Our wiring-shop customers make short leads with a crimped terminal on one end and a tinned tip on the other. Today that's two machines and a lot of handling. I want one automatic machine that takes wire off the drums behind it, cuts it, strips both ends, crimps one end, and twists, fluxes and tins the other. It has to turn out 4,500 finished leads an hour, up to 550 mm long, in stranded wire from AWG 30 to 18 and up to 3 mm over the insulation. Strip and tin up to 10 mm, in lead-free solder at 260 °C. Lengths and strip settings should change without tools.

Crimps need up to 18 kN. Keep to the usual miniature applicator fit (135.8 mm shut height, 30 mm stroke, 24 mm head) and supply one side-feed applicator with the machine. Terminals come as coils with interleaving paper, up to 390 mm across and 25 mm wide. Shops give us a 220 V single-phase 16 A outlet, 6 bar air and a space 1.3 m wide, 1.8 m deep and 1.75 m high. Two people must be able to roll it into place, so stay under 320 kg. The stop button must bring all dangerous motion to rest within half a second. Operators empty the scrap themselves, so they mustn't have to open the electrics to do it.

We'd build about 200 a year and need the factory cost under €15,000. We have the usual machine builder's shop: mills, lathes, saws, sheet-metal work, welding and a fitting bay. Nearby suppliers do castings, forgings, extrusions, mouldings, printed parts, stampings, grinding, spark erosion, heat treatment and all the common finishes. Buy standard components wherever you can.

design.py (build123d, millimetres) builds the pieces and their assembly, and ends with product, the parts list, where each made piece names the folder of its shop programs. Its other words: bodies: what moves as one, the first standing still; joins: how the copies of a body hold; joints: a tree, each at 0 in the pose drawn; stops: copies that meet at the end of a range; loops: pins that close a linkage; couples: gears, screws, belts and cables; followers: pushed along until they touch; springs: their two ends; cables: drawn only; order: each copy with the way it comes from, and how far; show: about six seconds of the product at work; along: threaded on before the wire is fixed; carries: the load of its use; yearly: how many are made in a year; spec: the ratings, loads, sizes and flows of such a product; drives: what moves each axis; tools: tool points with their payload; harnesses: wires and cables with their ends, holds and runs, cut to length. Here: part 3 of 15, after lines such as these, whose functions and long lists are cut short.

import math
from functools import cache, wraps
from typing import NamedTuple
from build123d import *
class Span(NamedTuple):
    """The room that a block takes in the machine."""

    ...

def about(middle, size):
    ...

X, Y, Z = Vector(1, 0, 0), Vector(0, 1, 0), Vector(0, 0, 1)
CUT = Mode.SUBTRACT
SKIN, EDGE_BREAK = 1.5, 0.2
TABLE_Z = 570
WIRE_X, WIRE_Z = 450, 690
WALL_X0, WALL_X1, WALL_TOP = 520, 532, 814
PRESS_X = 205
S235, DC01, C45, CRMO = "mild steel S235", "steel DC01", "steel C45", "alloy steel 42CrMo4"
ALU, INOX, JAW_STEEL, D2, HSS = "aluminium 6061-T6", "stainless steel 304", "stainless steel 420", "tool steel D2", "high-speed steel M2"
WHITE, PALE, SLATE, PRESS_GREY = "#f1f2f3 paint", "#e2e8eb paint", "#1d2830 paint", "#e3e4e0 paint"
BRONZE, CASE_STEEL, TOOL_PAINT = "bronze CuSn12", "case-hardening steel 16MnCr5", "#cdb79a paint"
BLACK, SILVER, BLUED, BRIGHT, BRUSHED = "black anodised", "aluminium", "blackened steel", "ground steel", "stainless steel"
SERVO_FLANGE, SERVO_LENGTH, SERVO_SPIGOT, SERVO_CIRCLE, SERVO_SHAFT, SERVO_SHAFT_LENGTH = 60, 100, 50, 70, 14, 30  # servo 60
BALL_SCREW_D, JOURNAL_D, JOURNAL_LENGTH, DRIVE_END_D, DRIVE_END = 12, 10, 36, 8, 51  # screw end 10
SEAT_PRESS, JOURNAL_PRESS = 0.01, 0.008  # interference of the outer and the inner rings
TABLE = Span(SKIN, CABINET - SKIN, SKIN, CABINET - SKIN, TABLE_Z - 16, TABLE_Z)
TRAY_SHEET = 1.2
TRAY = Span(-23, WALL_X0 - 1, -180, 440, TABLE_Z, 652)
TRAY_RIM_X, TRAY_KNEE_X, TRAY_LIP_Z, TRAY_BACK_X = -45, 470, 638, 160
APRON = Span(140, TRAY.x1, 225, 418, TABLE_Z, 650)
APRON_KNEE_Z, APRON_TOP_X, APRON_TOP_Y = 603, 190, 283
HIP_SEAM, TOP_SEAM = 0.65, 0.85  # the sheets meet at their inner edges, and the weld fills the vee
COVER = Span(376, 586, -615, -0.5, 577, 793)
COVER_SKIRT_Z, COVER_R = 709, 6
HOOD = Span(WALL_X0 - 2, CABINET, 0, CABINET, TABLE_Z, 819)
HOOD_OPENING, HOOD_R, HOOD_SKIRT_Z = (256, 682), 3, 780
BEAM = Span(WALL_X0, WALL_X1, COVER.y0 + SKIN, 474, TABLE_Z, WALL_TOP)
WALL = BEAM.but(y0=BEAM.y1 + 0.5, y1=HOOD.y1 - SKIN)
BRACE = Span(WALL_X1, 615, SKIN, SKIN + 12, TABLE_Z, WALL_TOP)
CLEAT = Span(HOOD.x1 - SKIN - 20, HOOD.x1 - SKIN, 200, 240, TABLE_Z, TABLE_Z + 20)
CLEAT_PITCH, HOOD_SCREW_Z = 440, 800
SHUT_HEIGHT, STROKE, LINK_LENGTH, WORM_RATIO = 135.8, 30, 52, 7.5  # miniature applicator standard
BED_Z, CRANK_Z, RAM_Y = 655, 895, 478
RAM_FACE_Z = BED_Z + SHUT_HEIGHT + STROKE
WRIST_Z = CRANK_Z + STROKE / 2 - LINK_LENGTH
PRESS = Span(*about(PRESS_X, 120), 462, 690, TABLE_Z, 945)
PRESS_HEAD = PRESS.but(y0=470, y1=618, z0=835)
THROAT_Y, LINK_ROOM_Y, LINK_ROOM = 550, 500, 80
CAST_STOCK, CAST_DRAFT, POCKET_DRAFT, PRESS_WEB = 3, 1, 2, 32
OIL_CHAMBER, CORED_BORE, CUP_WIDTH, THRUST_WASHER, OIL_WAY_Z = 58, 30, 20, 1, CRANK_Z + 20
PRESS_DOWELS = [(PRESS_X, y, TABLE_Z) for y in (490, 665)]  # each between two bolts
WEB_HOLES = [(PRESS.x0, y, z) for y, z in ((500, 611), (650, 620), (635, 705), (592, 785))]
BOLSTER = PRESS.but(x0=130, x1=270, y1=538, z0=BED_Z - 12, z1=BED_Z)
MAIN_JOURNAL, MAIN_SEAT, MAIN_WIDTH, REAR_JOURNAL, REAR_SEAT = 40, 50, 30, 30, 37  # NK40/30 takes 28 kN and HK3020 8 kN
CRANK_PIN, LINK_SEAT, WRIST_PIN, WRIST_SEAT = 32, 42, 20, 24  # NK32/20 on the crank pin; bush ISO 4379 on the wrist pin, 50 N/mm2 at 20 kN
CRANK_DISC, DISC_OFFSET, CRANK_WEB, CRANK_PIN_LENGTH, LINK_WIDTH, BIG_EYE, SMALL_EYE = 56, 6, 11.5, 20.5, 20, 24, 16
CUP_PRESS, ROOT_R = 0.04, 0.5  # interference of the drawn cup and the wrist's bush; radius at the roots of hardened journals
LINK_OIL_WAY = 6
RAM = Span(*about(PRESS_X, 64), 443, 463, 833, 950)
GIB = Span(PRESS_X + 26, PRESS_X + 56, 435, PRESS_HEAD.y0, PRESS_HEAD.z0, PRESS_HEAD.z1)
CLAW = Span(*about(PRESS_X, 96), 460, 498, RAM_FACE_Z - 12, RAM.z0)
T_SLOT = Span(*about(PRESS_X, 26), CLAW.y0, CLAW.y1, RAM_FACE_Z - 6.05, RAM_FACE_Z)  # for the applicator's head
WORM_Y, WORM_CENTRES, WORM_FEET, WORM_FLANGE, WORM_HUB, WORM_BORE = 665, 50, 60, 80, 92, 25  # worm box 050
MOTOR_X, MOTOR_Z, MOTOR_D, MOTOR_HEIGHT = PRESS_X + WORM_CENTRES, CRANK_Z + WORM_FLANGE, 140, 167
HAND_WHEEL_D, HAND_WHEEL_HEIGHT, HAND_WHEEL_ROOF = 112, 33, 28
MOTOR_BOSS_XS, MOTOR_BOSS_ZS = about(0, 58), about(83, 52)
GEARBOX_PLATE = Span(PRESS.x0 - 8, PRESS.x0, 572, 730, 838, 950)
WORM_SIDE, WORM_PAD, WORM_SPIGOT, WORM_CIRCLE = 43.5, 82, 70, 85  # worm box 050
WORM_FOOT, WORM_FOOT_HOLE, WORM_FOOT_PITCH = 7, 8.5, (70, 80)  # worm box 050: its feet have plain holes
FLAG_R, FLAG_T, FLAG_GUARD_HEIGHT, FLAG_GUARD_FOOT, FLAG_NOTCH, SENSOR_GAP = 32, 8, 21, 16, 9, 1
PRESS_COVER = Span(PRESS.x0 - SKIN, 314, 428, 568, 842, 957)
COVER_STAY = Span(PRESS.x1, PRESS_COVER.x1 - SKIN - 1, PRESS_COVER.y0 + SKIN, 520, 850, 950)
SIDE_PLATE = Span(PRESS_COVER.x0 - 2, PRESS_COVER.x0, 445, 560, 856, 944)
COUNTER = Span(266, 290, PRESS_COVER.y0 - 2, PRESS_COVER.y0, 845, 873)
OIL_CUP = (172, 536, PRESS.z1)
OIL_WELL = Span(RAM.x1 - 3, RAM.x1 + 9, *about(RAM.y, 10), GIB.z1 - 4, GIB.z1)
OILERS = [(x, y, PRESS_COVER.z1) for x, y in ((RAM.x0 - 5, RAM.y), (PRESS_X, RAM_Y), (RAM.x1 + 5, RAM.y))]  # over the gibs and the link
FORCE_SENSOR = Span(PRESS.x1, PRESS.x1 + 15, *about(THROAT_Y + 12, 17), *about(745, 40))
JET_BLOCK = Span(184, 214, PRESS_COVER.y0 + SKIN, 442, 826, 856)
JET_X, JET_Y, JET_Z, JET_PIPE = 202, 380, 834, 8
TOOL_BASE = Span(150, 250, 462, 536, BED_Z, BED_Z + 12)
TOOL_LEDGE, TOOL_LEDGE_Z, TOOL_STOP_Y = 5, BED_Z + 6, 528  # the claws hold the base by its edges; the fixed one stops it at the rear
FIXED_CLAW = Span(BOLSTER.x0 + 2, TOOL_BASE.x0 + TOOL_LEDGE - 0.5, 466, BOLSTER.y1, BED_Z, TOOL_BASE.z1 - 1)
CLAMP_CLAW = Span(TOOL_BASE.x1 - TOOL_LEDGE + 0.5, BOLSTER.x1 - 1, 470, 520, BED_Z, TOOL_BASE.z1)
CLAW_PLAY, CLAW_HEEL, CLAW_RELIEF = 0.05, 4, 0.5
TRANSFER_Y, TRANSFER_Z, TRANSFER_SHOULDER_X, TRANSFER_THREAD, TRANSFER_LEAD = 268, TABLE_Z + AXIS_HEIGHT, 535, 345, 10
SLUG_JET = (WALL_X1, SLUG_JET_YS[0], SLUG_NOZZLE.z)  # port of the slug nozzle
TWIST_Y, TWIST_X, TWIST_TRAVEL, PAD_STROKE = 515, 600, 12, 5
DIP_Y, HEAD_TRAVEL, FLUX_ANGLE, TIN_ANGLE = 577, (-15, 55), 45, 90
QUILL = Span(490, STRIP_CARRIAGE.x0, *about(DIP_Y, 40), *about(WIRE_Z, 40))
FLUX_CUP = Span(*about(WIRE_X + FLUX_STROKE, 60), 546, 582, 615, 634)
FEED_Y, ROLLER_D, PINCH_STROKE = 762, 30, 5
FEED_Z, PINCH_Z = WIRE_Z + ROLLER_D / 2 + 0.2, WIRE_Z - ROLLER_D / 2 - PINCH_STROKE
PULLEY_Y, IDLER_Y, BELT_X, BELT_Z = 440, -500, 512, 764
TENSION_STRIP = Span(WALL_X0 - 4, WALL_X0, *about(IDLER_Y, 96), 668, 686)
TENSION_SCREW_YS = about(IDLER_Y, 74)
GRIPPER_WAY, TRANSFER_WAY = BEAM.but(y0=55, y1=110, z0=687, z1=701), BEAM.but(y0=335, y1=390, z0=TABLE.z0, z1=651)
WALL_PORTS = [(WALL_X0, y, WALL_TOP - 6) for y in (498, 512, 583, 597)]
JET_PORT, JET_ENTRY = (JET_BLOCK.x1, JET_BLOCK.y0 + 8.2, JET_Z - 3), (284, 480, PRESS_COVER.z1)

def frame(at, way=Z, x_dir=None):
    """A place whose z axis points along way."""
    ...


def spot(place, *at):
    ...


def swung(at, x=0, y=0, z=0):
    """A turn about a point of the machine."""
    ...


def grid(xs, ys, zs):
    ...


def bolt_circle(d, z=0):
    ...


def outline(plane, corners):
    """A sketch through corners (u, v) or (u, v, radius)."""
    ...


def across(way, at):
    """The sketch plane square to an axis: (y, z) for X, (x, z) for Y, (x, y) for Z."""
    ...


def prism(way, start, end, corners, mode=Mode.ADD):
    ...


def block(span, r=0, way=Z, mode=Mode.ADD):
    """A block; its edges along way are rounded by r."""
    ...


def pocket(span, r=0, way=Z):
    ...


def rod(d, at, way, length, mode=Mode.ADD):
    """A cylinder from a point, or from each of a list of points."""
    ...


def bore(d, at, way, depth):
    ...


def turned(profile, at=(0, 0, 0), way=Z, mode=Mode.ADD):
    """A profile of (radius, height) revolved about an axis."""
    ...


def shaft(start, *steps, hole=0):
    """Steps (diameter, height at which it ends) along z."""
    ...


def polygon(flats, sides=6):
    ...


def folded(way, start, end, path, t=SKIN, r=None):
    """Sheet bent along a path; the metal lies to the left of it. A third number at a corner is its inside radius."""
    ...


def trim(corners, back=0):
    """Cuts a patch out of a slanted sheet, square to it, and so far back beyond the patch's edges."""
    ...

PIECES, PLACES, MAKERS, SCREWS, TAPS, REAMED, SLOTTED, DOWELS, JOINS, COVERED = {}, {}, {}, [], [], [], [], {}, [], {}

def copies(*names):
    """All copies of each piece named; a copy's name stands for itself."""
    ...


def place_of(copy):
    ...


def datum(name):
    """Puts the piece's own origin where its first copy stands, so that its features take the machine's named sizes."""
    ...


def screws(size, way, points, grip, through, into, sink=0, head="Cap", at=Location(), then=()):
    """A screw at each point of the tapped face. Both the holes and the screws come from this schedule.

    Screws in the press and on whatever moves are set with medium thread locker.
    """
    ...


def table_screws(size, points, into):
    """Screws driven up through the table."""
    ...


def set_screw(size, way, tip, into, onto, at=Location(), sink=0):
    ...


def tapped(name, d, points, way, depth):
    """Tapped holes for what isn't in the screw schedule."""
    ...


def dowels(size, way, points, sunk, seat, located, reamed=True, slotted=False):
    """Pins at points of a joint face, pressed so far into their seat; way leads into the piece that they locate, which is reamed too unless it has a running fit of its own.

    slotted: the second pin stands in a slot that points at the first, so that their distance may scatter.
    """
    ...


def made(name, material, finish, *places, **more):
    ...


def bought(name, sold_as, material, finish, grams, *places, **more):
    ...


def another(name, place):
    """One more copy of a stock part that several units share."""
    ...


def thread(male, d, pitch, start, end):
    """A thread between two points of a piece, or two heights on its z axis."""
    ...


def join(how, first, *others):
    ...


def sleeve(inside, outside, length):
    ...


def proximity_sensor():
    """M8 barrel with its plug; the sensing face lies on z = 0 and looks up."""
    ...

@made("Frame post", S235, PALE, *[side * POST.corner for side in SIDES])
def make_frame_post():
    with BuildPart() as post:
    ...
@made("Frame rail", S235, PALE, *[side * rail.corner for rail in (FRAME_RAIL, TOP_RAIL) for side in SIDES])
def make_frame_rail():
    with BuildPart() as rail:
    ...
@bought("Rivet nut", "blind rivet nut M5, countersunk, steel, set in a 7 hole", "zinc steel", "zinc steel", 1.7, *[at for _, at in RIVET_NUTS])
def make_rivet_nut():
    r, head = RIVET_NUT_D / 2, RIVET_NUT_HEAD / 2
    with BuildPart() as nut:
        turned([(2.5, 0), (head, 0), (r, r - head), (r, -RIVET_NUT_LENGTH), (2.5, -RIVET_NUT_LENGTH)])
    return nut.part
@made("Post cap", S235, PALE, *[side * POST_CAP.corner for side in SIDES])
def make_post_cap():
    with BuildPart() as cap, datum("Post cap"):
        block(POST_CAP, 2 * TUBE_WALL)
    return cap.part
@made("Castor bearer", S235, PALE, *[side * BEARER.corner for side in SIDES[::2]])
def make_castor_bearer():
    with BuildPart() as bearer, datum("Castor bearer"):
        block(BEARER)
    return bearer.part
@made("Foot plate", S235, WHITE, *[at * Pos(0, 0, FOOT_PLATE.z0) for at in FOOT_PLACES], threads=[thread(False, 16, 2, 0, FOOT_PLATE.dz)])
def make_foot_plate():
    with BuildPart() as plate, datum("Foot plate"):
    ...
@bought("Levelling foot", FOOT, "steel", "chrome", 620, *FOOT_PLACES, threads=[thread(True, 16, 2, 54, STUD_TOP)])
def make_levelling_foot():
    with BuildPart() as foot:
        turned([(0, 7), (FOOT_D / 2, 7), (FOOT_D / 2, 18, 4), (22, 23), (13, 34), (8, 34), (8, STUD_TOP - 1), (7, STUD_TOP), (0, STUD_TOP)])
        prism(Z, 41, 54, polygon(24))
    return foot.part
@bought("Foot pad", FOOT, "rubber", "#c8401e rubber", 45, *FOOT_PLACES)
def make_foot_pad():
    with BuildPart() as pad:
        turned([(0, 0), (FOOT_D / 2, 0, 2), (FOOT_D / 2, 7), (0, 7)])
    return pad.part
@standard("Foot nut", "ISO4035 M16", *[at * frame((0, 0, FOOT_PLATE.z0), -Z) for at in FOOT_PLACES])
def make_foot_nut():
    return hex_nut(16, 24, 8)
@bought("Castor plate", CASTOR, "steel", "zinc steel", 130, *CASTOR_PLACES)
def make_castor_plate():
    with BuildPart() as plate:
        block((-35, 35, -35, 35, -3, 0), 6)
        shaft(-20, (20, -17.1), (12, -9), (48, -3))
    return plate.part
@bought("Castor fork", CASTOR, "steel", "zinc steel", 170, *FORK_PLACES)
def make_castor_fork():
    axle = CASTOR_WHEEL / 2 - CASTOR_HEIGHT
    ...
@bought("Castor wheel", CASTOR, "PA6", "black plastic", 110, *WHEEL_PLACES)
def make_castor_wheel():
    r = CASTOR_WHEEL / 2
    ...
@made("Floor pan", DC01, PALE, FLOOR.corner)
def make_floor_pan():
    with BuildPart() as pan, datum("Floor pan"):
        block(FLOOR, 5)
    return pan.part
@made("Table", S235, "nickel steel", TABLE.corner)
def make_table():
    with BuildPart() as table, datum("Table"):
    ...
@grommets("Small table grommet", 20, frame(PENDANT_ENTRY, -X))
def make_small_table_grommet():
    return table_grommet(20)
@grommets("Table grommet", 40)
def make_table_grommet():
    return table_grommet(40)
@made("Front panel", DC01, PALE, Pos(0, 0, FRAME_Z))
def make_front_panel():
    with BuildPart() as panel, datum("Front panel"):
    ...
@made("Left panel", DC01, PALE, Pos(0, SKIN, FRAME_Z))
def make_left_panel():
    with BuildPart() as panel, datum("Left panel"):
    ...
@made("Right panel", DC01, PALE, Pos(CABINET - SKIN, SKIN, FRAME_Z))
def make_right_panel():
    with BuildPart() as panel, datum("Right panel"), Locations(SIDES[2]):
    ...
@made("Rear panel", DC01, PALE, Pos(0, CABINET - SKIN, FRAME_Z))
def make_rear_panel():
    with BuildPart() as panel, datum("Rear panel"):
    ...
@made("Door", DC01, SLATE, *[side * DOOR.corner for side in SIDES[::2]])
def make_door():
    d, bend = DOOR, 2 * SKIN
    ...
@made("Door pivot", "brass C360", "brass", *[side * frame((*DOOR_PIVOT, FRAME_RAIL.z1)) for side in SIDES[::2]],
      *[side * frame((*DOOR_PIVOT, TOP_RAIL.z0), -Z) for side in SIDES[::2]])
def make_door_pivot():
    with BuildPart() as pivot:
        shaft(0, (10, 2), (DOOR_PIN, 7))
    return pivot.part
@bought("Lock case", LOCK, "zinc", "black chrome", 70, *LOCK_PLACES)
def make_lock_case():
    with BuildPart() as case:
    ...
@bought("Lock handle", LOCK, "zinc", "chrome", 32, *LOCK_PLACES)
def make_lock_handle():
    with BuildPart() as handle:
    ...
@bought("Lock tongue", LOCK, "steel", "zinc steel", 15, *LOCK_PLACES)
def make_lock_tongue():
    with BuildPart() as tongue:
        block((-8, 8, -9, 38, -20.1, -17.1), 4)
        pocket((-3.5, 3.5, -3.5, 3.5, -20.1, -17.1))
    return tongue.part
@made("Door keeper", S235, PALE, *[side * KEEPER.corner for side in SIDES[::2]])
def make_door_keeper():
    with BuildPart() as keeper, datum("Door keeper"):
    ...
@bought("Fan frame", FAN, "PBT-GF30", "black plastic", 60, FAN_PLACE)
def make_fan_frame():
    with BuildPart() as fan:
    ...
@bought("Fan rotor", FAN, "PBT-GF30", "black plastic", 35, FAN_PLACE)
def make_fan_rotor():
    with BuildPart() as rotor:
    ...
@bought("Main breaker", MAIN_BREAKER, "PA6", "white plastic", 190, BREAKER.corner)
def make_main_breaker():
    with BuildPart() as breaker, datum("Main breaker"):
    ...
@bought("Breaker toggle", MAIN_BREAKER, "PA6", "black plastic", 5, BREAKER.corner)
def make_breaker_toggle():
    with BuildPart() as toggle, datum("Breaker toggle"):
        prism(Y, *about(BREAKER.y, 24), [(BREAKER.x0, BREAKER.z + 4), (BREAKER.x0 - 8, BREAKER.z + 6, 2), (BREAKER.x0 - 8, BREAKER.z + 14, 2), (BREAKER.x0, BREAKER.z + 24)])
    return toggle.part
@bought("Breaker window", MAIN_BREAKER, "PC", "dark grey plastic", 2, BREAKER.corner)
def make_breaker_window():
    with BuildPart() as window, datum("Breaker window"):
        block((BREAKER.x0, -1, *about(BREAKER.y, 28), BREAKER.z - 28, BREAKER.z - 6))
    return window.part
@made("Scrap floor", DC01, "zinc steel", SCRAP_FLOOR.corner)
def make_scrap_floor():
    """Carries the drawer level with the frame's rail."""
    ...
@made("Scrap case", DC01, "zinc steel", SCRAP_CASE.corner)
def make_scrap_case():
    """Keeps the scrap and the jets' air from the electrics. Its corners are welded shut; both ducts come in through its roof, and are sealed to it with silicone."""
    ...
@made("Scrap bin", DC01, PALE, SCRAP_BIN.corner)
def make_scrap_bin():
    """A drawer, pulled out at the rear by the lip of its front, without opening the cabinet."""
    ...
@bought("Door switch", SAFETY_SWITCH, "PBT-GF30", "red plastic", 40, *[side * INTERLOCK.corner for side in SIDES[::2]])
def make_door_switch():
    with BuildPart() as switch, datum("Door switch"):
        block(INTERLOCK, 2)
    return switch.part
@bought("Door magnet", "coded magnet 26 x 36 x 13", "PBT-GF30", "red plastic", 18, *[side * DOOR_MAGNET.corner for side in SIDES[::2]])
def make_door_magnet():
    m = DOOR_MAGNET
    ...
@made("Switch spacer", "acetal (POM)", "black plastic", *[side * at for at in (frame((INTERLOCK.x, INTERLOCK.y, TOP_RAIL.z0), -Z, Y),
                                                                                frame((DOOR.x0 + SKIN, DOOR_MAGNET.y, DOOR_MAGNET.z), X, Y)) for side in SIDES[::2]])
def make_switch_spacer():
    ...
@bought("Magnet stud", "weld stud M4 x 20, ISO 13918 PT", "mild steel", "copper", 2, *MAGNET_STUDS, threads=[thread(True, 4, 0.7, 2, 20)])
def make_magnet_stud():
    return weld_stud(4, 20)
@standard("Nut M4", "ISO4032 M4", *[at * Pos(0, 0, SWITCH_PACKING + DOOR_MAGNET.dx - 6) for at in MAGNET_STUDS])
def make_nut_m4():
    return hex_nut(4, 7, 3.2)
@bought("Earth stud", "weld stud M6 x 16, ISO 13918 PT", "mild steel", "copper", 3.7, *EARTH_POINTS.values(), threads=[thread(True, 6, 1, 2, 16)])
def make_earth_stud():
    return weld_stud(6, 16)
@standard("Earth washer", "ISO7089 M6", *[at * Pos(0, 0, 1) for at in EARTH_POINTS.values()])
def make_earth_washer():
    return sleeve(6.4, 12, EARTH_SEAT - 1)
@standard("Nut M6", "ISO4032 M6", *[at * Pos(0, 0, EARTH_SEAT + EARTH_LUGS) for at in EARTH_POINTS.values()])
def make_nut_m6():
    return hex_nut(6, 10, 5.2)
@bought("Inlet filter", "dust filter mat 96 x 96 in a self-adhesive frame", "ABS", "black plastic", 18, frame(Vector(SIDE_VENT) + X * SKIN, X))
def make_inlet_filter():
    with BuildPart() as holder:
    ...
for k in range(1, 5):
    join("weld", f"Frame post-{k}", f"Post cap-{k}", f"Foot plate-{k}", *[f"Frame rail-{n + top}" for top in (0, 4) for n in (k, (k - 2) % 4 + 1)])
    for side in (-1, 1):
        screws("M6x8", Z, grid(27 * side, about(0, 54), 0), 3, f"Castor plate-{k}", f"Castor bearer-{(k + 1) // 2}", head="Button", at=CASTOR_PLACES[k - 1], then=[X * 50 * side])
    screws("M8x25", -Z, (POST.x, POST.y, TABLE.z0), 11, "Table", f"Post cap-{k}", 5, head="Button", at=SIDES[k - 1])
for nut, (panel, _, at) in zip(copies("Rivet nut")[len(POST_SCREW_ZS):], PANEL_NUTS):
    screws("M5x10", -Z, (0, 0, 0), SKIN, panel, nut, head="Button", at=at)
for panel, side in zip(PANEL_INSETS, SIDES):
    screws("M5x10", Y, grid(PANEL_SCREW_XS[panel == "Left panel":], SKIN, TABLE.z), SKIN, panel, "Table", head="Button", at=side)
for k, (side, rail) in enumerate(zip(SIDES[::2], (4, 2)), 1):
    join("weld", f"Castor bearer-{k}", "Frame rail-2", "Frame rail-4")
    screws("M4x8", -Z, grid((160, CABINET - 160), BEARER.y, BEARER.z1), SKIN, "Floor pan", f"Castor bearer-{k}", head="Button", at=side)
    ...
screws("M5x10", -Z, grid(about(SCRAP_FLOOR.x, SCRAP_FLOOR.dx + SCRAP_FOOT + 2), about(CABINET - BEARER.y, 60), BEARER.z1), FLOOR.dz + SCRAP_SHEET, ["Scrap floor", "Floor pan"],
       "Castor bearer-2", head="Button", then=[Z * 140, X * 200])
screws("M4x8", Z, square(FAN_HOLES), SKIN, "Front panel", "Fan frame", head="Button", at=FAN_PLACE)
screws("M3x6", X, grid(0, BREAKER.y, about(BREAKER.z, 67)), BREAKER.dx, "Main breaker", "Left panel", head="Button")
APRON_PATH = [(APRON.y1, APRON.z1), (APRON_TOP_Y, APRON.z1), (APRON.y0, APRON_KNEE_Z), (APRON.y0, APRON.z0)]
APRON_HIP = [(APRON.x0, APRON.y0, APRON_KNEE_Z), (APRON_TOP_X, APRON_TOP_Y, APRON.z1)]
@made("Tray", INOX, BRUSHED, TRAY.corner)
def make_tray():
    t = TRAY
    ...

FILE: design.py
@made("Tray rim", INOX, BRUSHED, Pos(TRAY_RIM_X, TRAY.y0, TRAY.z0))
def make_tray_rim():
    with BuildPart() as rim, datum("Tray rim"):
        folded(Y, TRAY.y0, TRAY.y1, [(TRAY.x0 + TRAY_SHEET, TRAY.z1), (TRAY_RIM_X, TRAY.z1), (TRAY_RIM_X, TRAY.z0)], TRAY_SHEET)
        root, bend, edge = TRAY.y0 + 3 * TRAY_SHEET, 2.5 * TRAY_SHEET, TRAY.x0 - 0.1  # its front end is folded down
        pocket((TRAY_RIM_X, TRAY.x1, TRAY.y0, root, TRAY.z1 - bend, TRAY.z1))
        folded(X, TRAY_RIM_X + bend, edge, [(root, TRAY.z1), (TRAY.y0, TRAY.z1), (TRAY.y0, TRAY.z0)], TRAY_SHEET)
        block((TRAY_RIM_X + TRAY_SHEET + 0.1, edge, TRAY.y0, TRAY.y0 + TRAY_SHEET, TRAY.z0, TRAY.z1 - bend))
    return rim.part


@made("Apron", INOX, BRUSHED, APRON.corner)
def make_apron():
    with BuildPart() as apron, datum("Apron"):
        folded(X, APRON.x0, APRON.x1, APRON_PATH, TRAY_SHEET)
        trim([*APRON_HIP, (APRON.x0, APRON_TOP_Y, APRON.z1)], HIP_SEAM)
        pocket(APRON.but(x1=APRON_TOP_X + TOP_SEAM, y0=APRON_TOP_Y - 1))
        top, slope = Vector(APRON_HIP[1]) + X * TOP_SEAM, Vector(0, APRON.y0 - APRON_TOP_Y, APRON_KNEE_Z - APRON.z1).normalized()
        trim([top, top + slope * 3, top + slope * 3 - X * 5, top - X * 5])  # bend relief
        pocket(APRON.but(x1=APRON.x0 + 2, z0=APRON_KNEE_Z - 3, z1=APRON_KNEE_Z + 1))  # corner relief
    return apron.part


@made("Apron side", INOX, BRUSHED, APRON.corner)
def make_apron_side():
    with BuildPart() as side, datum("Apron side"):
        folded(Y, APRON.y0 + TRAY_SHEET, APRON.y1, [(APRON_TOP_X, APRON.z1), (APRON.x0, APRON_KNEE_Z), (APRON.x0, APRON.z0)], TRAY_SHEET)
        trim([*APRON_HIP, (APRON_TOP_X, APRON.y0, APRON.z1)], HIP_SEAM)
    return side.part


@made("Beam", ALU, BLACK, BEAM.corner)
def make_beam():
    b, under_cover = BEAM, COVER.z1 - SKIN
    with BuildPart() as beam, datum("Beam"):
        prism(X, b.x0, b.x1, [(b.y0, COVER.z0), (0, COVER.z0, 4), (0, b.z0), (b.y1, b.z0), (b.y1, b.z1), (SKIN, b.z1), (SKIN, under_cover), (b.y0, under_cover)])
        bore(8, (b.x0, SKIN - 0.5, under_cover + 0.5), X, b.dx)  # corner relief
        bore(BALL_SCREW_D + 8, (b.x0, TRANSFER_Y, TRANSFER_Z), X, b.dx)
        bore(SERVO_SHAFT + 6, (b.x0, PULLEY_Y, BELT_Z), X, b.dx)
        bore(SERVO_SPIGOT, (b.x1, PULLEY_Y, BELT_Z), -X, 3.5)  # servo 60 input
        pocket((b.x0, b.x1, *about(IDLER_Y, 26), *about(BELT_Z, 14)), 6, X)  # belt take-up
        for y in TENSION_SCREW_YS:
            pocket((b.x0, b.x1, *about(y, 18), *about(TENSION_STRIP.z, 6.6)), 3, X)
        bore(2, SLUG_JET, -X, b.dx)
        pocket(GRIPPER_WAY, 5, X)
        pocket(TRANSFER_WAY, 6, X)
    return beam.part


@made("Wall", ALU, BLACK, WALL.corner)
def make_wall():
    w = WALL
    with BuildPart() as wall, datum("Wall"):
        block(w)
        pocket((w.x0, w.x1, *about(TWIST_Y, 34), *about(WIRE_Z, 62)), 4, X)  # twist bars
        pocket((w.x0, w.x1, QUILL.y0 + HEAD_TRAVEL[0] - 2, QUILL.y1 + HEAD_TRAVEL[1] + 3, *about(WIRE_Z, QUILL.dz + 6)), 4, X)  # its front end stops the quill
        pocket((w.x0, w.x1, FLUX_CUP.y0 - 4, FLUX_CUP.y1 + 4, FLUX_CUP.z0 - 6, FLUX_CUP.z1 + 6), 4, X)
        bore(JOURNAL_D + 4, (w.x0, FEED_Y, FEED_Z), X, w.dx)
        bore(3, WALL_PORTS, X, w.dx)
    return wall.part


@made("Beam brace", ALU, BLACK, BRACE.corner)
def make_beam_brace():
    with BuildPart() as brace, datum("Beam brace"):
        block(BRACE)
    return brace.part


@made("Hood cleat", ALU, SILVER, CLEAT.corner, Pos(0, CLEAT_PITCH, 0) * CLEAT.corner)
def make_hood_cleat():
    with BuildPart() as cleat, datum("Hood cleat"):
        block(CLEAT)
    return cleat.part


@made("Hood", DC01, WHITE, HOOD.corner)
def make_hood():
    h = HOOD
    with BuildPart() as hood, datum("Hood"):
        folded(Y, h.y0, h.y1, [(h.x1, h.z0), (h.x1, h.z1), (h.x0, h.z1), (h.x0, h.z0 + 16)], r=HOOD_R)  # the short leg clears the brake's ram
        pocket((h.x0, h.x0 + HOOD_R + SKIN + 1, *HOOD_OPENING, h.z0, h.z1))
        pocket((h.x0, WALL_X0, h.y0, HOOD_OPENING[0], h.z0, HOOD_SKIRT_Z))
        pocket((h.x0, WALL_X0, *about(FEED_Y, 16), h.z0 - 10, FEED_Z + 8), 7, X)  # over the feed shaft
    return hood.part


def hood_end(y, notch=()):
    left, right, top = HOOD.x0 + SKIN, HOOD.x1 - SKIN, HOOD.z1 - SKIN
    prism(Y, y, y + SKIN, [(right, HOOD.z0), (right, top, HOOD_R), (left, top, HOOD_R), *(notch or [(left, HOOD.z0)])])


@made("Hood front", DC01, WHITE, HOOD.corner)
def make_hood_front():
    with BuildPart() as end, datum("Hood front"):
        hood_end(HOOD.y0, [(HOOD.x0 + SKIN, COVER.z1 - 1), (WALL_X1 + 1, COVER.z1 - 1), (WALL_X1 + 1, HOOD.z0)])
    return end.part


@made("Hood back", DC01, WHITE, Pos(HOOD.x0, HOOD.y1 - SKIN, HOOD.z0))
def make_hood_back():
    with BuildPart() as end, datum("Hood back"):
        hood_end(HOOD.y1 - SKIN)
        for k in range(6):  # vents
            pocket((640, 760, HOOD.y1 - SKIN, HOOD.y1, *about(730 + 12 * k, 5)), 2, Y)
    return end.part


@made("Puller cover", DC01, WHITE, COVER.corner)
def make_puller_cover():
    c = COVER
    with BuildPart() as cover, datum("Puller cover"):
        folded(Y, c.y0, c.y1, [(c.x1 - 20, c.z0), (c.x1, c.z0), (c.x1, c.z1), (c.x0, c.z1), (c.x0, COVER_SKIRT_Z)], r=COVER_R)
    return cover.part


@made("Cover end", DC01, WHITE, COVER.corner)
def make_cover_end():
    left, right, low, top, step = COVER.x0 + SKIN, COVER.x1 - SKIN, COVER.z0 + SKIN, COVER.z1 - SKIN, WALL_X0 - 2
    with BuildPart() as end, datum("Cover end"):
        prism(Y, COVER.y0, COVER.y0 + SKIN, [(step, low), (right, low, COVER_R), (right, top, COVER_R), (left, top, COVER_R), (left, COVER_SKIRT_Z), (step, COVER_SKIRT_Z)])
    return end.part


join("weld", "Tray", "Tray rim", "Apron", "Apron side")  # TIG, brushed over
join("weld", "Apron", "Apron side")
join("weld", "Hood", "Hood front", "Hood back")
join("weld", "Puller cover", "Cover end")
screws("M4x8", -Z, grid(20, (70, 230, 390), TABLE_Z), TRAY_SHEET, "Tray", "Table", head="Button")
table_screws("M6x30", grid(BEAM.x, (70, 190, 310, 430), TABLE_Z), "Beam")
table_screws("M6x30", grid(WALL.x, (530, 630, 730), TABLE_Z), "Wall")
screws("M5x16", X, grid(WALL_X1, BRACE.y, (610, 715)), 6.5, "Beam", "Beam brace", 5.5)
screws("M4x8", Y, (BEAM.x, SKIN, HOOD_SCREW_Z), SKIN, "Hood front", "Beam", head="Button")
screws("M4x8", Y, (599, SKIN, HOOD_SCREW_Z), SKIN, "Hood front", "Beam brace", head="Button")
screws("M4x8", -Y, grid(WALL.x, WALL.y1, (630, HOOD_SCREW_Z)), SKIN, "Hood back", "Wall", head="Button")
for k, y in enumerate((CLEAT.y, CLEAT.y + CLEAT_PITCH), 1):
    screws("M5x25", -Z, grid(CLEAT.x, about(y, 24), TABLE_Z), 14.5, f"Hood cleat-{k}", "Table", 5.5)
    screws("M4x8", -X, (CLEAT.x1, y, CLEAT.z), SKIN, "Hood", f"Hood cleat-{k}", head="Button")
screws("M4x8", Y, grid(BEAM.x, BEAM.y0, (591, 679)), SKIN, "Cover end", "Beam", head="Button")
screws("M4x8", -Z, grid(BEAM.x, (-500, -332.5, -165), COVER.z1 - SKIN), SKIN, "Puller cover", "Beam", head="Button")


# ======================================================================== Press
CRANK_PLACE = frame((PRESS_X, LINK_ROOM_Y, CRANK_Z), Y, Z)  # its x points to the crank pin
WORM_PLACE = Pos(PRESS_X, WORM_Y, CRANK_Z)
MOTOR_PLACE = Pos(MOTOR_X, WORM_Y, MOTOR_Z)
WORM_BOLTS = grid(WORM_FOOT - WORM_FEET, *[about(0, pitch) for pitch in WORM_FOOT_PITCH])  # on the back of the foot
CRANK_END = WORM_Y + WORM_HUB / 2 - LINK_ROOM_Y
KEYSEAT = Span(WORM_BORE / 2 - 4, WORM_BORE, -4, 4, *about(CRANK_END - WORM_HUB / 2, 63))
TOP_SENSOR = frame((PRESS_X - FLAG_R - SENSOR_GAP, LINK_ROOM_Y + CRANK_END + 5, CRANK_Z), X)
FLAG_GUARD = frame((PRESS_X, WORM_Y + WORM_SIDE, CRANK_Z), Y)
PROXIMITY = "inductive sensor M8, flush, 1.5 mm, PNP 24 V, plug M8"
WORM_BOX = "worm gearbox 050, ratio 7.5, bore 25, motor 80 B14, 71 N m"
PRESS_MOTOR = "IEC induction motor 80 B14, 0.75 kW, 1400 rpm, 230 V, second shaft end"


def drafted(corners, start, depth, angle):
    """A sketch of (y, z) on the plane x = start, drawn out along x with draft."""
    return extrude(outline(across(X, start), corners), depth, taper=angle, mode=Mode.PRIVATE)


def press_rim():
    """The casting's outline on its parting plane."""
    p, h, s = PRESS, PRESS_HEAD, CAST_STOCK
    return [(p.y0 - s, p.z0 - s, 3), (p.y1, p.z0 - s, 3), (p.y1, 680, 40), (h.y1 + s, 815, 40), (h.y1 + s, h.z1 + s, 3), (h.y0 - s, h.z1 + s, 3), (h.y0 - s, h.z0, 3),
            (THROAT_Y, h.z0, 20), (THROAT_Y, BOLSTER.z0 + s, 8), (p.y0 - s, BOLSTER.z0 + s, 3)]


@cache
def press_casting():
    """The C-frame as it leaves the sand, parted on its middle plane: an I section with ribs, and stock on the faces that are machined."""
    p, h, s = PRESS, PRESS_HEAD, CAST_STOCK
    web, front = PRESS_X + PRESS_WEB / 2, THROAT_Y + 24
    bays = [[(p.y0 + 16, 598, 10), (front - 16, 598, 10), (front - 16, 624, 10), (p.y0 + 16, 624, 10)],
            [(front, 598, 10), (p.y1 - 18, 598, 10), (p.y1 - 18, 672, 10), (front, 672, 10)],
            [(front, 688, 10), (p.y1 - 25, 688, 10), (h.y1 - 12, 804, 10), (front, 804, 10)]]
    with BuildPart() as casting:
        add(drafted(press_rim(), PRESS_X, p.dx / 2 + s, CAST_DRAFT))
        for bay in bays:
            hollow = drafted(bay, p.x1 + s, web - p.x1 - s, POCKET_DRAFT)
            add(hollow.fillet(5, hollow.edges().group_by(Axis.X)[0]), mode=CUT)
        mirror(about=across(X, PRESS_X))
    return casting.part


def press_core(prints):
    """The room that the sand core leaves: the crankshaft's bore, and the oil chamber between its bearings."""
    r, ends = OIL_CHAMBER / 2, (PRESS_HEAD.y0 - CAST_STOCK - prints, PRESS_HEAD.y1 + CAST_STOCK + prints)
    near, far = LINK_ROOM_Y + MAIN_WIDTH + 4, PRESS_HEAD.y1 - CUP_WIDTH - 4
    with BuildPart(mode=Mode.PRIVATE) as core:
        turned([(0, ends[0]), (CORED_BORE / 2, ends[0]), (CORED_BORE / 2, near), (r, near, 6), (r, far, 6), (CORED_BORE / 2, far), (CORED_BORE / 2, ends[1]), (0, ends[1])],
               (PRESS_X, 0, CRANK_Z), Y)
    return core.part


def press_faces():
    """The faces that are milled on the casting."""
    p, h = PRESS, PRESS_HEAD
    block(p.but(y1=p.y1 + 1), mode=Mode.INTERSECT)  # sole, top, sides and the bed's front
    pocket(BOLSTER.but(y1=BOLSTER.y1 + 2))
    pocket(h.but(y0=p.y0, y1=h.y0, z0=h.z0 - 5))  # seat of the gibs
    pocket(h.but(y0=h.y1, y1=p.y1, z0=h.z0 - 5))  # behind it, the worm box
    pocket((*about(PRESS_X, LINK_ROOM), h.y0 - 20, LINK_ROOM_Y, h.z0 - 5, h.z1))


@made("Press frame", "ductile iron", PRESS_GREY, PRESS.corner)
def make_press_frame():
    p, h = PRESS, PRESS_HEAD
    casting, core = press_casting(), press_core(1)
    with BuildPart() as body, datum("Press frame"):
        add(casting)
        add(core, mode=CUT)
        press_faces()
        bore(REAR_SEAT - CUP_PRESS, CRANK_PLACE.position, Y, h.dy)  # both seats are bored in line
        bore(MAIN_JOURNAL + 4, CRANK_PLACE.position, Y, MAIN_WIDTH + 10)
        bore(MAIN_SEAT - 2 * SEAT_PRESS, CRANK_PLACE.position, Y, MAIN_WIDTH)
        bore(6.6, WEB_HOLES, X, p.dx)  # the casting is screwed down through these for its first cut
        bore(8, OIL_CUP, -Z, 10)
        bore(3, OIL_CUP, -Z, p.z1 - OIL_WAY_Z + 2)
        bore(4.2, (p.x0, OIL_CUP[1], OIL_WAY_Z), X, p.dx / 2)
    return body.part

PIECES["Press frame"]["threads"] = [thread(False, 8, 1, *[spot(PRESS.corner.inverse(), *OIL_CUP) - Z * d for d in (0, 10)])]


@bought("Oil cup", "wick oiler 16 x 45, M8 x 1", "brass", "white plastic", 25, Pos(*OIL_CUP), threads=[thread(True, 8, 1, 0, -7)])
def make_oil_cup():
    with BuildPart() as cup:
        shaft(-7, (8, 0), (11, 16), (16, 56), (17, 60))
    return cup.part


OIL_PLUG = another("Set screw M5x6", frame((PRESS.x0 + 0.5, OIL_CUP[1], OIL_WAY_Z), -X))


@bought("Oiler", "ball oiler M6, 7 long, brass", "brass", "nickel", 2, *[Pos(*at) for at in OILERS], threads=[thread(True, 6, 1, 0, -7)])
def make_oiler():
    with BuildPart() as oiler:
        shaft(-7, (6, 5))
        prism(Z, 0, 3, polygon(9))
        bore(3, (0, 0, -7), Z, 10)
    return oiler.part


OILER_NUTS = [another("Nut M6", frame(Vector(at) - Z * SKIN, -Z)) for at in OILERS]


@bought("Force sensor", "piezo strain sensor with amplifier 40 x 17 x 15, 24 V, 0 to 10 V, cable", "stainless steel", BRUSHED, 55, FORCE_SENSOR.corner)
def make_force_sensor():
    """Reads the frame's stretch at each stroke, so that a bad crimp is found."""
    with BuildPart() as sensor, datum("Force sensor"):
        block(FORCE_SENSOR, 3, X)
    return sensor.part


@made("Bolster", C45, BRIGHT, BOLSTER.corner)
def make_bolster():
    with BuildPart() as bolster, datum("Bolster"):
        block(BOLSTER, 3)
    return bolster.part


@made("Fixed claw", C45, BLUED, FIXED_CLAW.corner)
def make_fixed_claw():
    """The applicator's base slides in under its lip, along one face and up to another, which together set the anvil's place."""
    with BuildPart() as claw, datum("Fixed claw"):
        block(FIXED_CLAW, 2)
        block(FIXED_CLAW.but(x1=TOOL_BASE.x0 + 14, y0=TOOL_STOP_Y), 2)
        pocket((TOOL_BASE.x0, TOOL_BASE.x1, TOOL_BASE.y0, TOOL_STOP_Y, BED_Z, TOOL_LEDGE_Z + CLAW_PLAY), 2.6)
    return claw.part


@made("Clamp claw", C45, BLUED, CLAMP_CLAW.corner)
def make_clamp_claw():
    """Stands on its heel, and presses the base's other edge down on the bolster."""
    c = CLAMP_CLAW
    with BuildPart() as claw, datum("Clamp claw"):
        block(c, 2)
        pocket(c.but(x1=TOOL_BASE.x1 + CLAW_RELIEF, z1=TOOL_LEDGE_Z))
        pocket(c.but(x1=c.x1 - CLAW_HEEL, z1=c.z0 + CLAW_RELIEF))
    return claw.part


@bought("Main bearing", "needle roller bearing NK40/30, 40 x 50 x 30, static rating 83 kN", "bearing steel", BRIGHT, 125, CRANK_PLACE)
def make_main_bearing():
    return sleeve(MAIN_JOURNAL + 0.06, MAIN_SEAT, MAIN_WIDTH)


@bought("Rear bearing", "drawn cup needle bearing HK3020, 30 x 37 x 20", "bearing steel", BRIGHT, 40, CRANK_PLACE * Pos(0, 0, PRESS_HEAD.y1 - LINK_ROOM_Y - CUP_WIDTH))
def make_rear_bearing():
    return sleeve(REAR_JOURNAL + 0.06, REAR_SEAT, CUP_WIDTH)


@bought("Main thrust washer", "bronze thrust washer 41 x 54 x 1", "bronze", "bronze", 9, CRANK_PLACE * Pos(0, 0, -THRUST_WASHER))
def make_main_thrust_washer():
    return sleeve(MAIN_JOURNAL + 1, 54, THRUST_WASHER)


@bought("Thrust washer", "bronze thrust washer 31 x 47 x 1", "bronze", "bronze", 9, CRANK_PLACE * Pos(0, 0, PRESS_HEAD.y1 - LINK_ROOM_Y))
def make_thrust_washer():
    return sleeve(REAR_JOURNAL + 1, 47, THRUST_WASHER)


@made("Crankshaft", CASE_STEEL, BRIGHT, CRANK_PLACE)
def make_crankshaft():
    cheek, step, hub = -THRUST_WASHER - 0.1, MAIN_WIDTH + 2, CRANK_END - WORM_HUB
    with BuildPart() as crank:
        shaft(cheek, (MAIN_JOURNAL, step), (REAR_JOURNAL, hub), (WORM_BORE, CRANK_END))
        rod(CRANK_DISC, (DISC_OFFSET, 0, -CRANK_WEB), Z, CRANK_WEB + cheek)  # set toward the pin, it clears the ram's fork by 2
        rod(CRANK_PIN, (STROKE / 2, 0, -CRANK_WEB), -Z, CRANK_PIN_LENGTH)

        def rims(z):
            return crank.edges().filter_by(GeomType.CIRCLE).filter_by_position(Axis.Z, *about(z, 0.2)).sort_by(SortBy.RADIUS)

        chamfer([rims(z)[-1] for z in (-CRANK_WEB - CRANK_PIN_LENGTH, step, hub, CRANK_END)], 0.5)  # lead-ins
        fillet([rims(z)[0] for z in (-CRANK_WEB, cheek, step, hub)], ROOT_R)
        pocket(KEYSEAT, KEYSEAT.dy / 2 - 0.1, X)  # keyed shaft 25; this end stays soft
    return crank.part


@bought("Crank key", "parallel key 8 x 7 x 63", C45, BRIGHT, 27, CRANK_PLACE * Pos(WORM_BORE / 2 - 4, 0, CRANK_END - WORM_HUB / 2))
def make_crank_key():
    with BuildPart() as key:
        block((0, 7, -4, 4, *about(0, 63)), 3.9, X)
    return key.part


@made("Crank washer", S235, BLUED, CRANK_PLACE * Pos(0, 0, CRANK_END))
def make_crank_washer():
    with BuildPart() as washer:
        shaft(0, (38, FLAG_T))
        block((-6, 6, -FLAG_R, 0, 1, FLAG_T), 3)  # the flag faces the sensor at top dead centre
    return washer.part


@bought("Top sensor", PROXIMITY, "brass", "nickel", 12, TOP_SENSOR, threads=[thread(True, 8, 1, 0, -35)])
def make_top_sensor():
    return proximity_sensor()


@made("Flag guard", "PA12", "black plastic", FLAG_GUARD)
def make_flag_guard():
    r, foot, top = WORM_SPIGOT / 2 + 0.3, FLAG_GUARD_FOOT, FLAG_GUARD_HEIGHT
    with BuildPart() as guard:
        turned([(r, 0), (r + 2.5, 0), (r + 2.5, foot), (r, foot), (r, top, 2), (0, top), (0, top - 2), (r - 1.8, top - 2), (r - 1.8, 3), (r, 3)])  # worm box 050
        rod(14, bolt_circle(WORM_CIRCLE)[::3], Z, foot)
        with datum("Flag guard"):
            x, y, z = TOP_SENSOR.position
            pocket((x - 10, x + 1, y - foot, y + FLAG_NOTCH / 2, *about(z, FLAG_NOTCH)), 4, X)  # the sensor's notch is open to the foot
    return guard.part


@made("Press link", CRMO, BLUED, frame((PRESS_X, RAM_Y - LINK_WIDTH / 2, WRIST_Z), Y, Z))
def make_press_link():
    lean = math.degrees(math.asin((BIG_EYE - SMALL_EYE) / LINK_LENGTH))
    with BuildPart() as link:
        with BuildSketch():
            with BuildLine():
                small = CenterArc((0, 0), SMALL_EYE, 90 + lean, 180 - 2 * lean)
                flank = PolarLine(small @ 1, LINK_LENGTH * math.cos(math.radians(lean)), direction=small % 1)
                big = JernArc(flank @ 1, flank % 1, BIG_EYE, 180 + 2 * lean)
                Line(big @ 1, small @ 0)
            make_face()
        extrude(amount=LINK_WIDTH)
        bore(WRIST_SEAT, (0, 0, 0), Z, LINK_WIDTH)
        bore(LINK_SEAT - 2 * SEAT_PRESS, (LINK_LENGTH, 0, 0), Z, LINK_WIDTH)
        bore(LINK_OIL_WAY, (0, 0, LINK_WIDTH / 2), X, LINK_LENGTH + BIG_EYE + 1)  # oil runs in at the top, round the needle bearing and on to the wrist
    return link.part


def link_ring(pin, outside):
    """Its bore is drawn as it is after pressing in. Oil comes from the groove round it through two holes beside the line of the load."""
    near, far = about(LINK_WIDTH / 2, 4)
    with BuildPart() as ring:
        shaft(0, (outside, near), (outside - 1.4, far), (outside, LINK_WIDTH), hole=pin + 0.06)
        bore(3, (0, -outside, LINK_WIDTH / 2), Y, 2 * outside)
    return ring.part


@bought("Link bearing", "needle roller bearing NK32/20, 32 x 42 x 20, with oil groove", "bearing steel", BRIGHT, 68, PLACES["Press link"][0] * Pos(LINK_LENGTH, 0, 0))
def make_link_bearing():
    return link_ring(CRANK_PIN, LINK_SEAT)


@bought("Wrist bush", "solid bronze bush ISO 4379 20 x 24 x 20, CuSn12, with oil groove and holes", "bronze", "bronze", 22, PLACES["Press link"][0])
def make_wrist_bush():
    return link_ring(WRIST_PIN, WRIST_SEAT + CUP_PRESS)


@bought("Wrist pin", "hardened and ground pin 20 h6 x 55", "bearing steel", BRIGHT, 135, frame((PRESS_X, RAM.y0, WRIST_Z), Y))
def make_wrist_pin():
    return sleeve(0, WRIST_PIN, 55)


@made("Press ram", CRMO, BRIGHT, RAM.corner)
def make_press_ram():
    with BuildPart() as ram, datum("Press ram"):
        block(RAM)
        block((*about(PRESS_X, 50), RAM.y1, CLAW.y1, RAM.z0, WRIST_Z + 13))
        pocket((RAM.x0, RAM.x1, *about(RAM_Y, LINK_WIDTH + 0.4), WRIST_Z - SMALL_EYE - 4.5, RAM.z1), 4.5, X)  # fork for the link
        bore(WRIST_PIN, (PRESS_X, RAM.y0, WRIST_Z), Y, 55)
    return ram.part


@made("Ram gib", BRONZE, "bronze", GIB.corner, swung((PRESS_X, 0, GIB.z), y=180) * GIB.corner)
def make_ram_gib():
    with BuildPart() as gib, datum("Ram gib"):
        block(GIB)
        pocket(GIB.but(x1=RAM.x1 + 0.04, y0=RAM.y0 - 0.03, y1=RAM.y1 + 0.03))
        pocket((RAM.x1, RAM.x1 + 1, *about(RAM.y, 5), GIB.z0, GIB.z1))  # oil groove
        for z in (GIB.z0, GIB.z1):  # a well at each end, so that it fits either side
            pocket(OIL_WELL.but(z0=z - OIL_WELL.dz, z1=z + OIL_WELL.dz), 3.5, X)
        pocket(GIB.but(x1=PRESS_X + LINK_ROOM / 2, y0=RAM_Y - LINK_WIDTH / 2 - 1))  # the link swings past
    return gib.part


@made("Ram claw", CRMO, BLUED, CLAW.corner)
def make_ram_claw():
    with BuildPart() as claw, datum("Ram claw"):
        block(CLAW, 3)
        pocket(T_SLOT)
        pocket((*about(PRESS_X, 15), CLAW.y0, CLAW.y1, CLAW.z0, RAM_FACE_Z))
    return claw.part


@bought("Worm box", WORM_BOX, "aluminium", "light grey paint", 2100, WORM_PLACE)
def make_worm_box():
    with BuildPart() as case:
        block((-WORM_FEET, 84, -24, 24, -60, 60), 8, Y)
        for x, top in ((-WORM_FEET, 60), (77, 40)):
            block((x, x + WORM_FOOT, -42.5, 42.5, -60, top))
        bore(WORM_FOOT_HOLE, WORM_BOLTS, -X, WORM_FOOT)
        block((*about(0, WORM_PAD), -WORM_SIDE, WORM_SIDE, *about(0, WORM_PAD)), 18, Y)
        for way in (Y, -Y):
            rod(WORM_SPIGOT, (0, 0, 0), way, WORM_HUB / 2)
            bore(62, way * (WORM_HUB / 2), -way, 1)  # oil seal
        rod(50, (WORM_CENTRES, 0, 60), Z, 10)
        rod(120, (WORM_CENTRES, 0, WORM_FLANGE), -Z, 10)  # IEC 80 B14 input
        bore(80, (WORM_CENTRES, 0, WORM_FLANGE), -Z, 4)
        bore(25.5, (WORM_CENTRES, 0, WORM_FLANGE), -Z, 6)
        bore(28.2, (WORM_CENTRES, 0, WORM_FLANGE - 5.9), -Z, 128)
        bore(76, (0, -11.1, 0), Y, 22.2)
        bore(40.2, (0, -WORM_HUB / 2, 0), Y, WORM_HUB)
    return case.part


@bought("Worm wheel hub", WORM_BOX, "cast iron and bronze", "steel", 1000, WORM_PLACE)
def make_worm_wheel_hub():
    with BuildPart() as hub:
        rod(40, (0, -WORM_HUB / 2, 0), Y, WORM_HUB)
        rod(2 * WORM_CENTRES - 29, (0, -11, 0), Y, 22)
        bore(WORM_BORE, (0, -WORM_HUB / 2, 0), Y, WORM_HUB)
        chamfer(hub.edges().filter_by(GeomType.CIRCLE).group_by(SortBy.RADIUS)[0], 1)
        pocket((-4, 4, *about(0, WORM_HUB), 0, WORM_BORE / 2 + 3.3))
    return hub.part


@bought("Worm", WORM_BOX, "case-hardening steel", "steel", 420, MOTOR_PLACE)
def make_worm():
    with BuildPart() as worm:
        shaft(-133.8, (28, -6))
        bore(19, (0, 0, 0), -Z, 40)
        pocket((0, 12.3, -3, 3, -40, 0))
    return worm.part


@bought("Press motor", PRESS_MOTOR, "aluminium and steel", SILVER, 7600, MOTOR_PLACE)
def make_press_motor():
    with BuildPart() as motor:
        shaft(-3, (80, 0), (120, 14), (MOTOR_D - 20, MOTOR_HEIGHT))  # IEC 80 B14 motor
        for z0, z1 in ((14, 26), (MOTOR_HEIGHT - 28, MOTOR_HEIGHT - 3)):  # end shields
            prism(Z, z0, z1, [(*p, 8) for p in polygon(MOTOR_D, 8)])
        with Locations((0, 0, 82)):
            with PolarLocations(MOTOR_D / 2 - 8, 36):  # fins
                Box(10, 2.5, 116)
            with PolarLocations(MOTOR_D / 2 - 8, 4, 45):  # tie bolt ribs
                Box(14, 16, 116)
        bosses = grid(MOTOR_BOSS_XS, 2 - MOTOR_D / 2, MOTOR_BOSS_ZS)  # for feet
        rod(12, bosses, Y, 20)
        bore(5, bosses, Y, 10)
        block((-35, 35, 50, 100, 45, 120), 5, Y)  # terminal box
        bore(19.2, (0, 0, -3), Z, MOTOR_HEIGHT + 3)
        bore(62.5, (0, 0, 46.9), Z, 70.2)
    return motor.part


@bought("Press rotor", PRESS_MOTOR, "steel", "steel", 1900, MOTOR_PLACE)
def make_press_rotor():
    with BuildPart() as rotor:
        shaft(-40, (19, 47), (62, 117), (19, MOTOR_HEIGHT + 2), (14, MOTOR_HEIGHT + 24))
        block((0, 12, -3, 3, -36, -6))
        pocket((6, 8, -7, 7, MOTOR_HEIGHT + 2, MOTOR_HEIGHT + 24))
    return rotor.part


@made("Hand wheel", "bakelite", "black plastic", MOTOR_PLACE * Pos(0, 0, MOTOR_HEIGHT + 2))
def make_hand_wheel():
    r, roof = HAND_WHEEL_D / 2, HAND_WHEEL_ROOF
    with BuildPart() as wheel:
        turned([(0, 0), (13, 0), (14, roof, 2), (r - 12, roof, 2), (r - 11, 0), (r, 0), (r - 5, HAND_WHEEL_HEIGHT, 4), (0, HAND_WHEEL_HEIGHT)])
        with BuildSketch(Plane.XY.offset(roof + 1)), PolarLocations(r / 2 + 1, 7):  # ribs
            Rectangle(r - 22, 4)
        extrude(amount=1 - roof, taper=1)
        with PolarLocations(r + 1, 14):  # finger flutes
            turned([(0, 5), (7.5, 5), (8.2, HAND_WHEEL_HEIGHT + 1), (0, HAND_WHEEL_HEIGHT + 1)], mode=CUT)
        turned([(0, 0), (7.25, 0), (7.03, 22), (0, 22)], mode=CUT)
        prism(Y, -5, 5, [(6.25, 0), (8, 0), (8, 22), (6.03, 22)])  # bears on the shaft's flat
    return wheel.part


@made("Gearbox plate", S235, PRESS_GREY, Pos(GEARBOX_PLATE.x0, TOP_SENSOR.position.Y, CRANK_Z), threads=[thread(False, 8, 1, (0, 0, 0), (GEARBOX_PLATE.dx, 0, 0))])
def make_gearbox_plate():
    with BuildPart() as plate, datum("Gearbox plate"):
        block(GEARBOX_PLATE, 5, X)
        bore(8, PLACES["Gearbox plate"][0].position, X, GEARBOX_PLATE.dx)  # sensor M8
    return plate.part


@bought("Gearbox nut", "serrated flange nut M8, DIN 6923", "steel", "zinc steel", 7, *[WORM_PLACE * frame(at, X) for at in WORM_BOLTS])
def make_gearbox_nut():
    with BuildPart() as nut:
        turned([(0, 0), (8.5, 0), (8.5, 1.2), (6, 2.5), (0, 2.5)])
        prism(Z, 0, 8, polygon(13))
    return nut.part


@made("Press cover", DC01, PRESS_GREY, PRESS_COVER.corner)
def make_press_cover():
    c = PRESS_COVER
    with BuildPart() as cover, datum("Press cover"):
        folded(Z, c.z0, c.z1, [(c.x0, c.y1), (c.x0, c.y0), (c.x1, c.y0), (c.x1, c.y1)])
        pocket((*about(COUNTER.x, COUNTER.dx - 8), c.y0, c.y0 + SKIN, *about(COUNTER.z, COUNTER.dz - 8)), 2, Y)
    return cover.part


@made("Press cover top", DC01, PRESS_GREY, Pos(PRESS_COVER.x0, PRESS_COVER.y0, PRESS_COVER.z1 - SKIN))
def make_press_cover_top():
    c = PRESS_COVER
    with BuildPart() as top, datum("Press cover top"):
        block((c.x0 + SKIN, c.x1 - SKIN, c.y0 + SKIN, c.y1, c.z1 - SKIN, c.z1), SKIN)
        bore(13, OIL_CUP, Z, 20)
        bore(6.4, OILERS, -Z, SKIN)
        bore(16, JET_ENTRY, -Z, SKIN)
    return top.part


@made("Cover stay", DC01, PRESS_GREY, COVER_STAY.corner)
def make_cover_stay():
    s = COVER_STAY
    with BuildPart() as stay, datum("Cover stay"):
        folded(Z, s.z0, s.z1, [(s.x0, s.y1), (s.x0, s.y0), (s.x1 - 0.5, s.y0)], 3)
        pocket((s.x0 - 10, COUNTER.x1 + 4, s.y0, s.y1, s.z0 - 10, COUNTER.z1), 3, Y)  # clears the window
    return stay.part


@made("Press side plate", INOX, BRUSHED, SIDE_PLATE.corner)
def make_press_side_plate():
    with BuildPart() as plate, datum("Press side plate"):
        block(SIDE_PLATE, 6, X)
    return plate.part


@made("Sight pane", "PC", "dark grey plastic", COUNTER.corner)
def make_sight_pane():
    with BuildPart() as pane, datum("Sight pane"):
        block(COUNTER, 1, Y)
    return pane.part


@made("Jet block", ALU, SILVER, JET_BLOCK.corner)
def make_jet_block():
    with BuildPart() as part, datum("Jet block"):
        block(JET_BLOCK)
        bore(JET_PIPE + 0.05, (JET_X, JET_BLOCK.y0, JET_Z), Y, 6)
        bore(5, (JET_X, JET_BLOCK.y0, JET_Z), Y, 10)
        bore(3, JET_PORT, -X, JET_BLOCK.x1 - JET_X + 3)
    return part.part


@made("Jet pipe", INOX, "white paint", Pos(JET_X, JET_Y, JET_Z))
def make_jet_pipe():
    with BuildPart() as pipe:
        with BuildLine(Plane.YZ):
            FilletPolyline((0, WIRE_Z + 30 - JET_Z), (0, 0), (JET_BLOCK.y0 + 6 - JET_Y, 0), radius=2.5 * JET_PIPE)
        with BuildSketch(Plane.XY.offset(WIRE_Z + 30 - JET_Z)):
            Circle(JET_PIPE / 2)
            Circle(JET_PIPE / 2 - 1, mode=CUT)
        sweep()
    return pipe.part


@made("Jet nozzle", "brass C360", "brass", Pos(JET_X, JET_Y, WIRE_Z + 8))
def make_jet_nozzle():
    with BuildPart() as nozzle:
        turned([(1, 0), (6, 0), (7, 1), (7, 28), (5.5, 32), (JET_PIPE / 2 + 0.025, 32), (JET_PIPE / 2 + 0.025, 22), (1, 22)])
    return nozzle.part


join("press", "Press frame", "Main bearing", "Rear bearing")
join("press", "Press link", "Link bearing", "Wrist bush")
set_screw("M5x6", -X, (PRESS_X + WRIST_PIN / 2, RAM.y, WRIST_Z), "Press ram", "Wrist pin", sink=21)
join("weld", "Press cover", "Press cover top")
join("glue", "Press cover", "Sight pane")
join("glue", "Jet pipe", "Jet block", "Jet nozzle")  # retaining compound
table_screws("M10x35", grid(about(PRESS_X, 84), [y for _, y, _ in PRESS_DOWELS], TABLE_Z), "Press frame")
dowels("8x40", Z, PRESS_DOWELS, TABLE.dz, "Table", "Press frame", slotted=True)  # the pin under the anvil sets the press's place
tapped("Press frame", 10, [(PRESS_X - 35, 592, PRESS.z1)], -Z, 22)  # for an eye bolt
tapped("Press frame", 5, [(PRESS.x0, OIL_CUP[1], OIL_WAY_Z)], X, 8)
screws("M8x70", Z, grid(PRESS_X, about(BOLSTER.y, 52), BOLSTER.z0), 60, "Press frame", "Bolster", BOLSTER.z0 - PRESS.z0 - 60)
for k, x in enumerate((PRESS_X + 48, PRESS_X - 48), 1):
    screws("M6x30", Y, grid(x, GIB.y1, (GIB.z - 40, GIB.z, GIB.z + 40)), GIB.dy - 16.5, f"Ram gib-{k}", "Press frame", 16.5)
screws("M4x25", Z, grid(about(PRESS_X, 39), (465, 492.5), RAM.z0), CLAW.dz - 7, "Ram claw", "Press ram", 7)
screws("M8x25", -Z, (0, 0, CRANK_END), FLAG_T, "Crank washer", "Crankshaft", at=CRANK_PLACE, head="Button")
screws("M8x25", -Z, bolt_circle(WORM_CIRCLE)[::3], FLAG_GUARD_FOOT, "Flag guard", "Worm box", head="Button", at=FLAG_GUARD)  # nipped up to 1 N m; the thread locker holds them
for nut in copies("Gearbox nut"):  # through bolts; at 20 N m each their friction bears twice the crank's 65 N m
    screws("M8x25", Z, (0, 0, 0), GEARBOX_PLATE.dx + WORM_FOOT, "Gearbox plate", nut, head="Button", at=place_of(nut))
screws("M8x25", X, grid(PRESS.x0, (584, 604), about(CRANK_Z - 3, 76)), GEARBOX_PLATE.dx, "Gearbox plate", "Press frame", head="Button")
screws("M6x20", Z, bolt_circle(100), 10, "Worm box", "Press motor", at=MOTOR_PLACE)
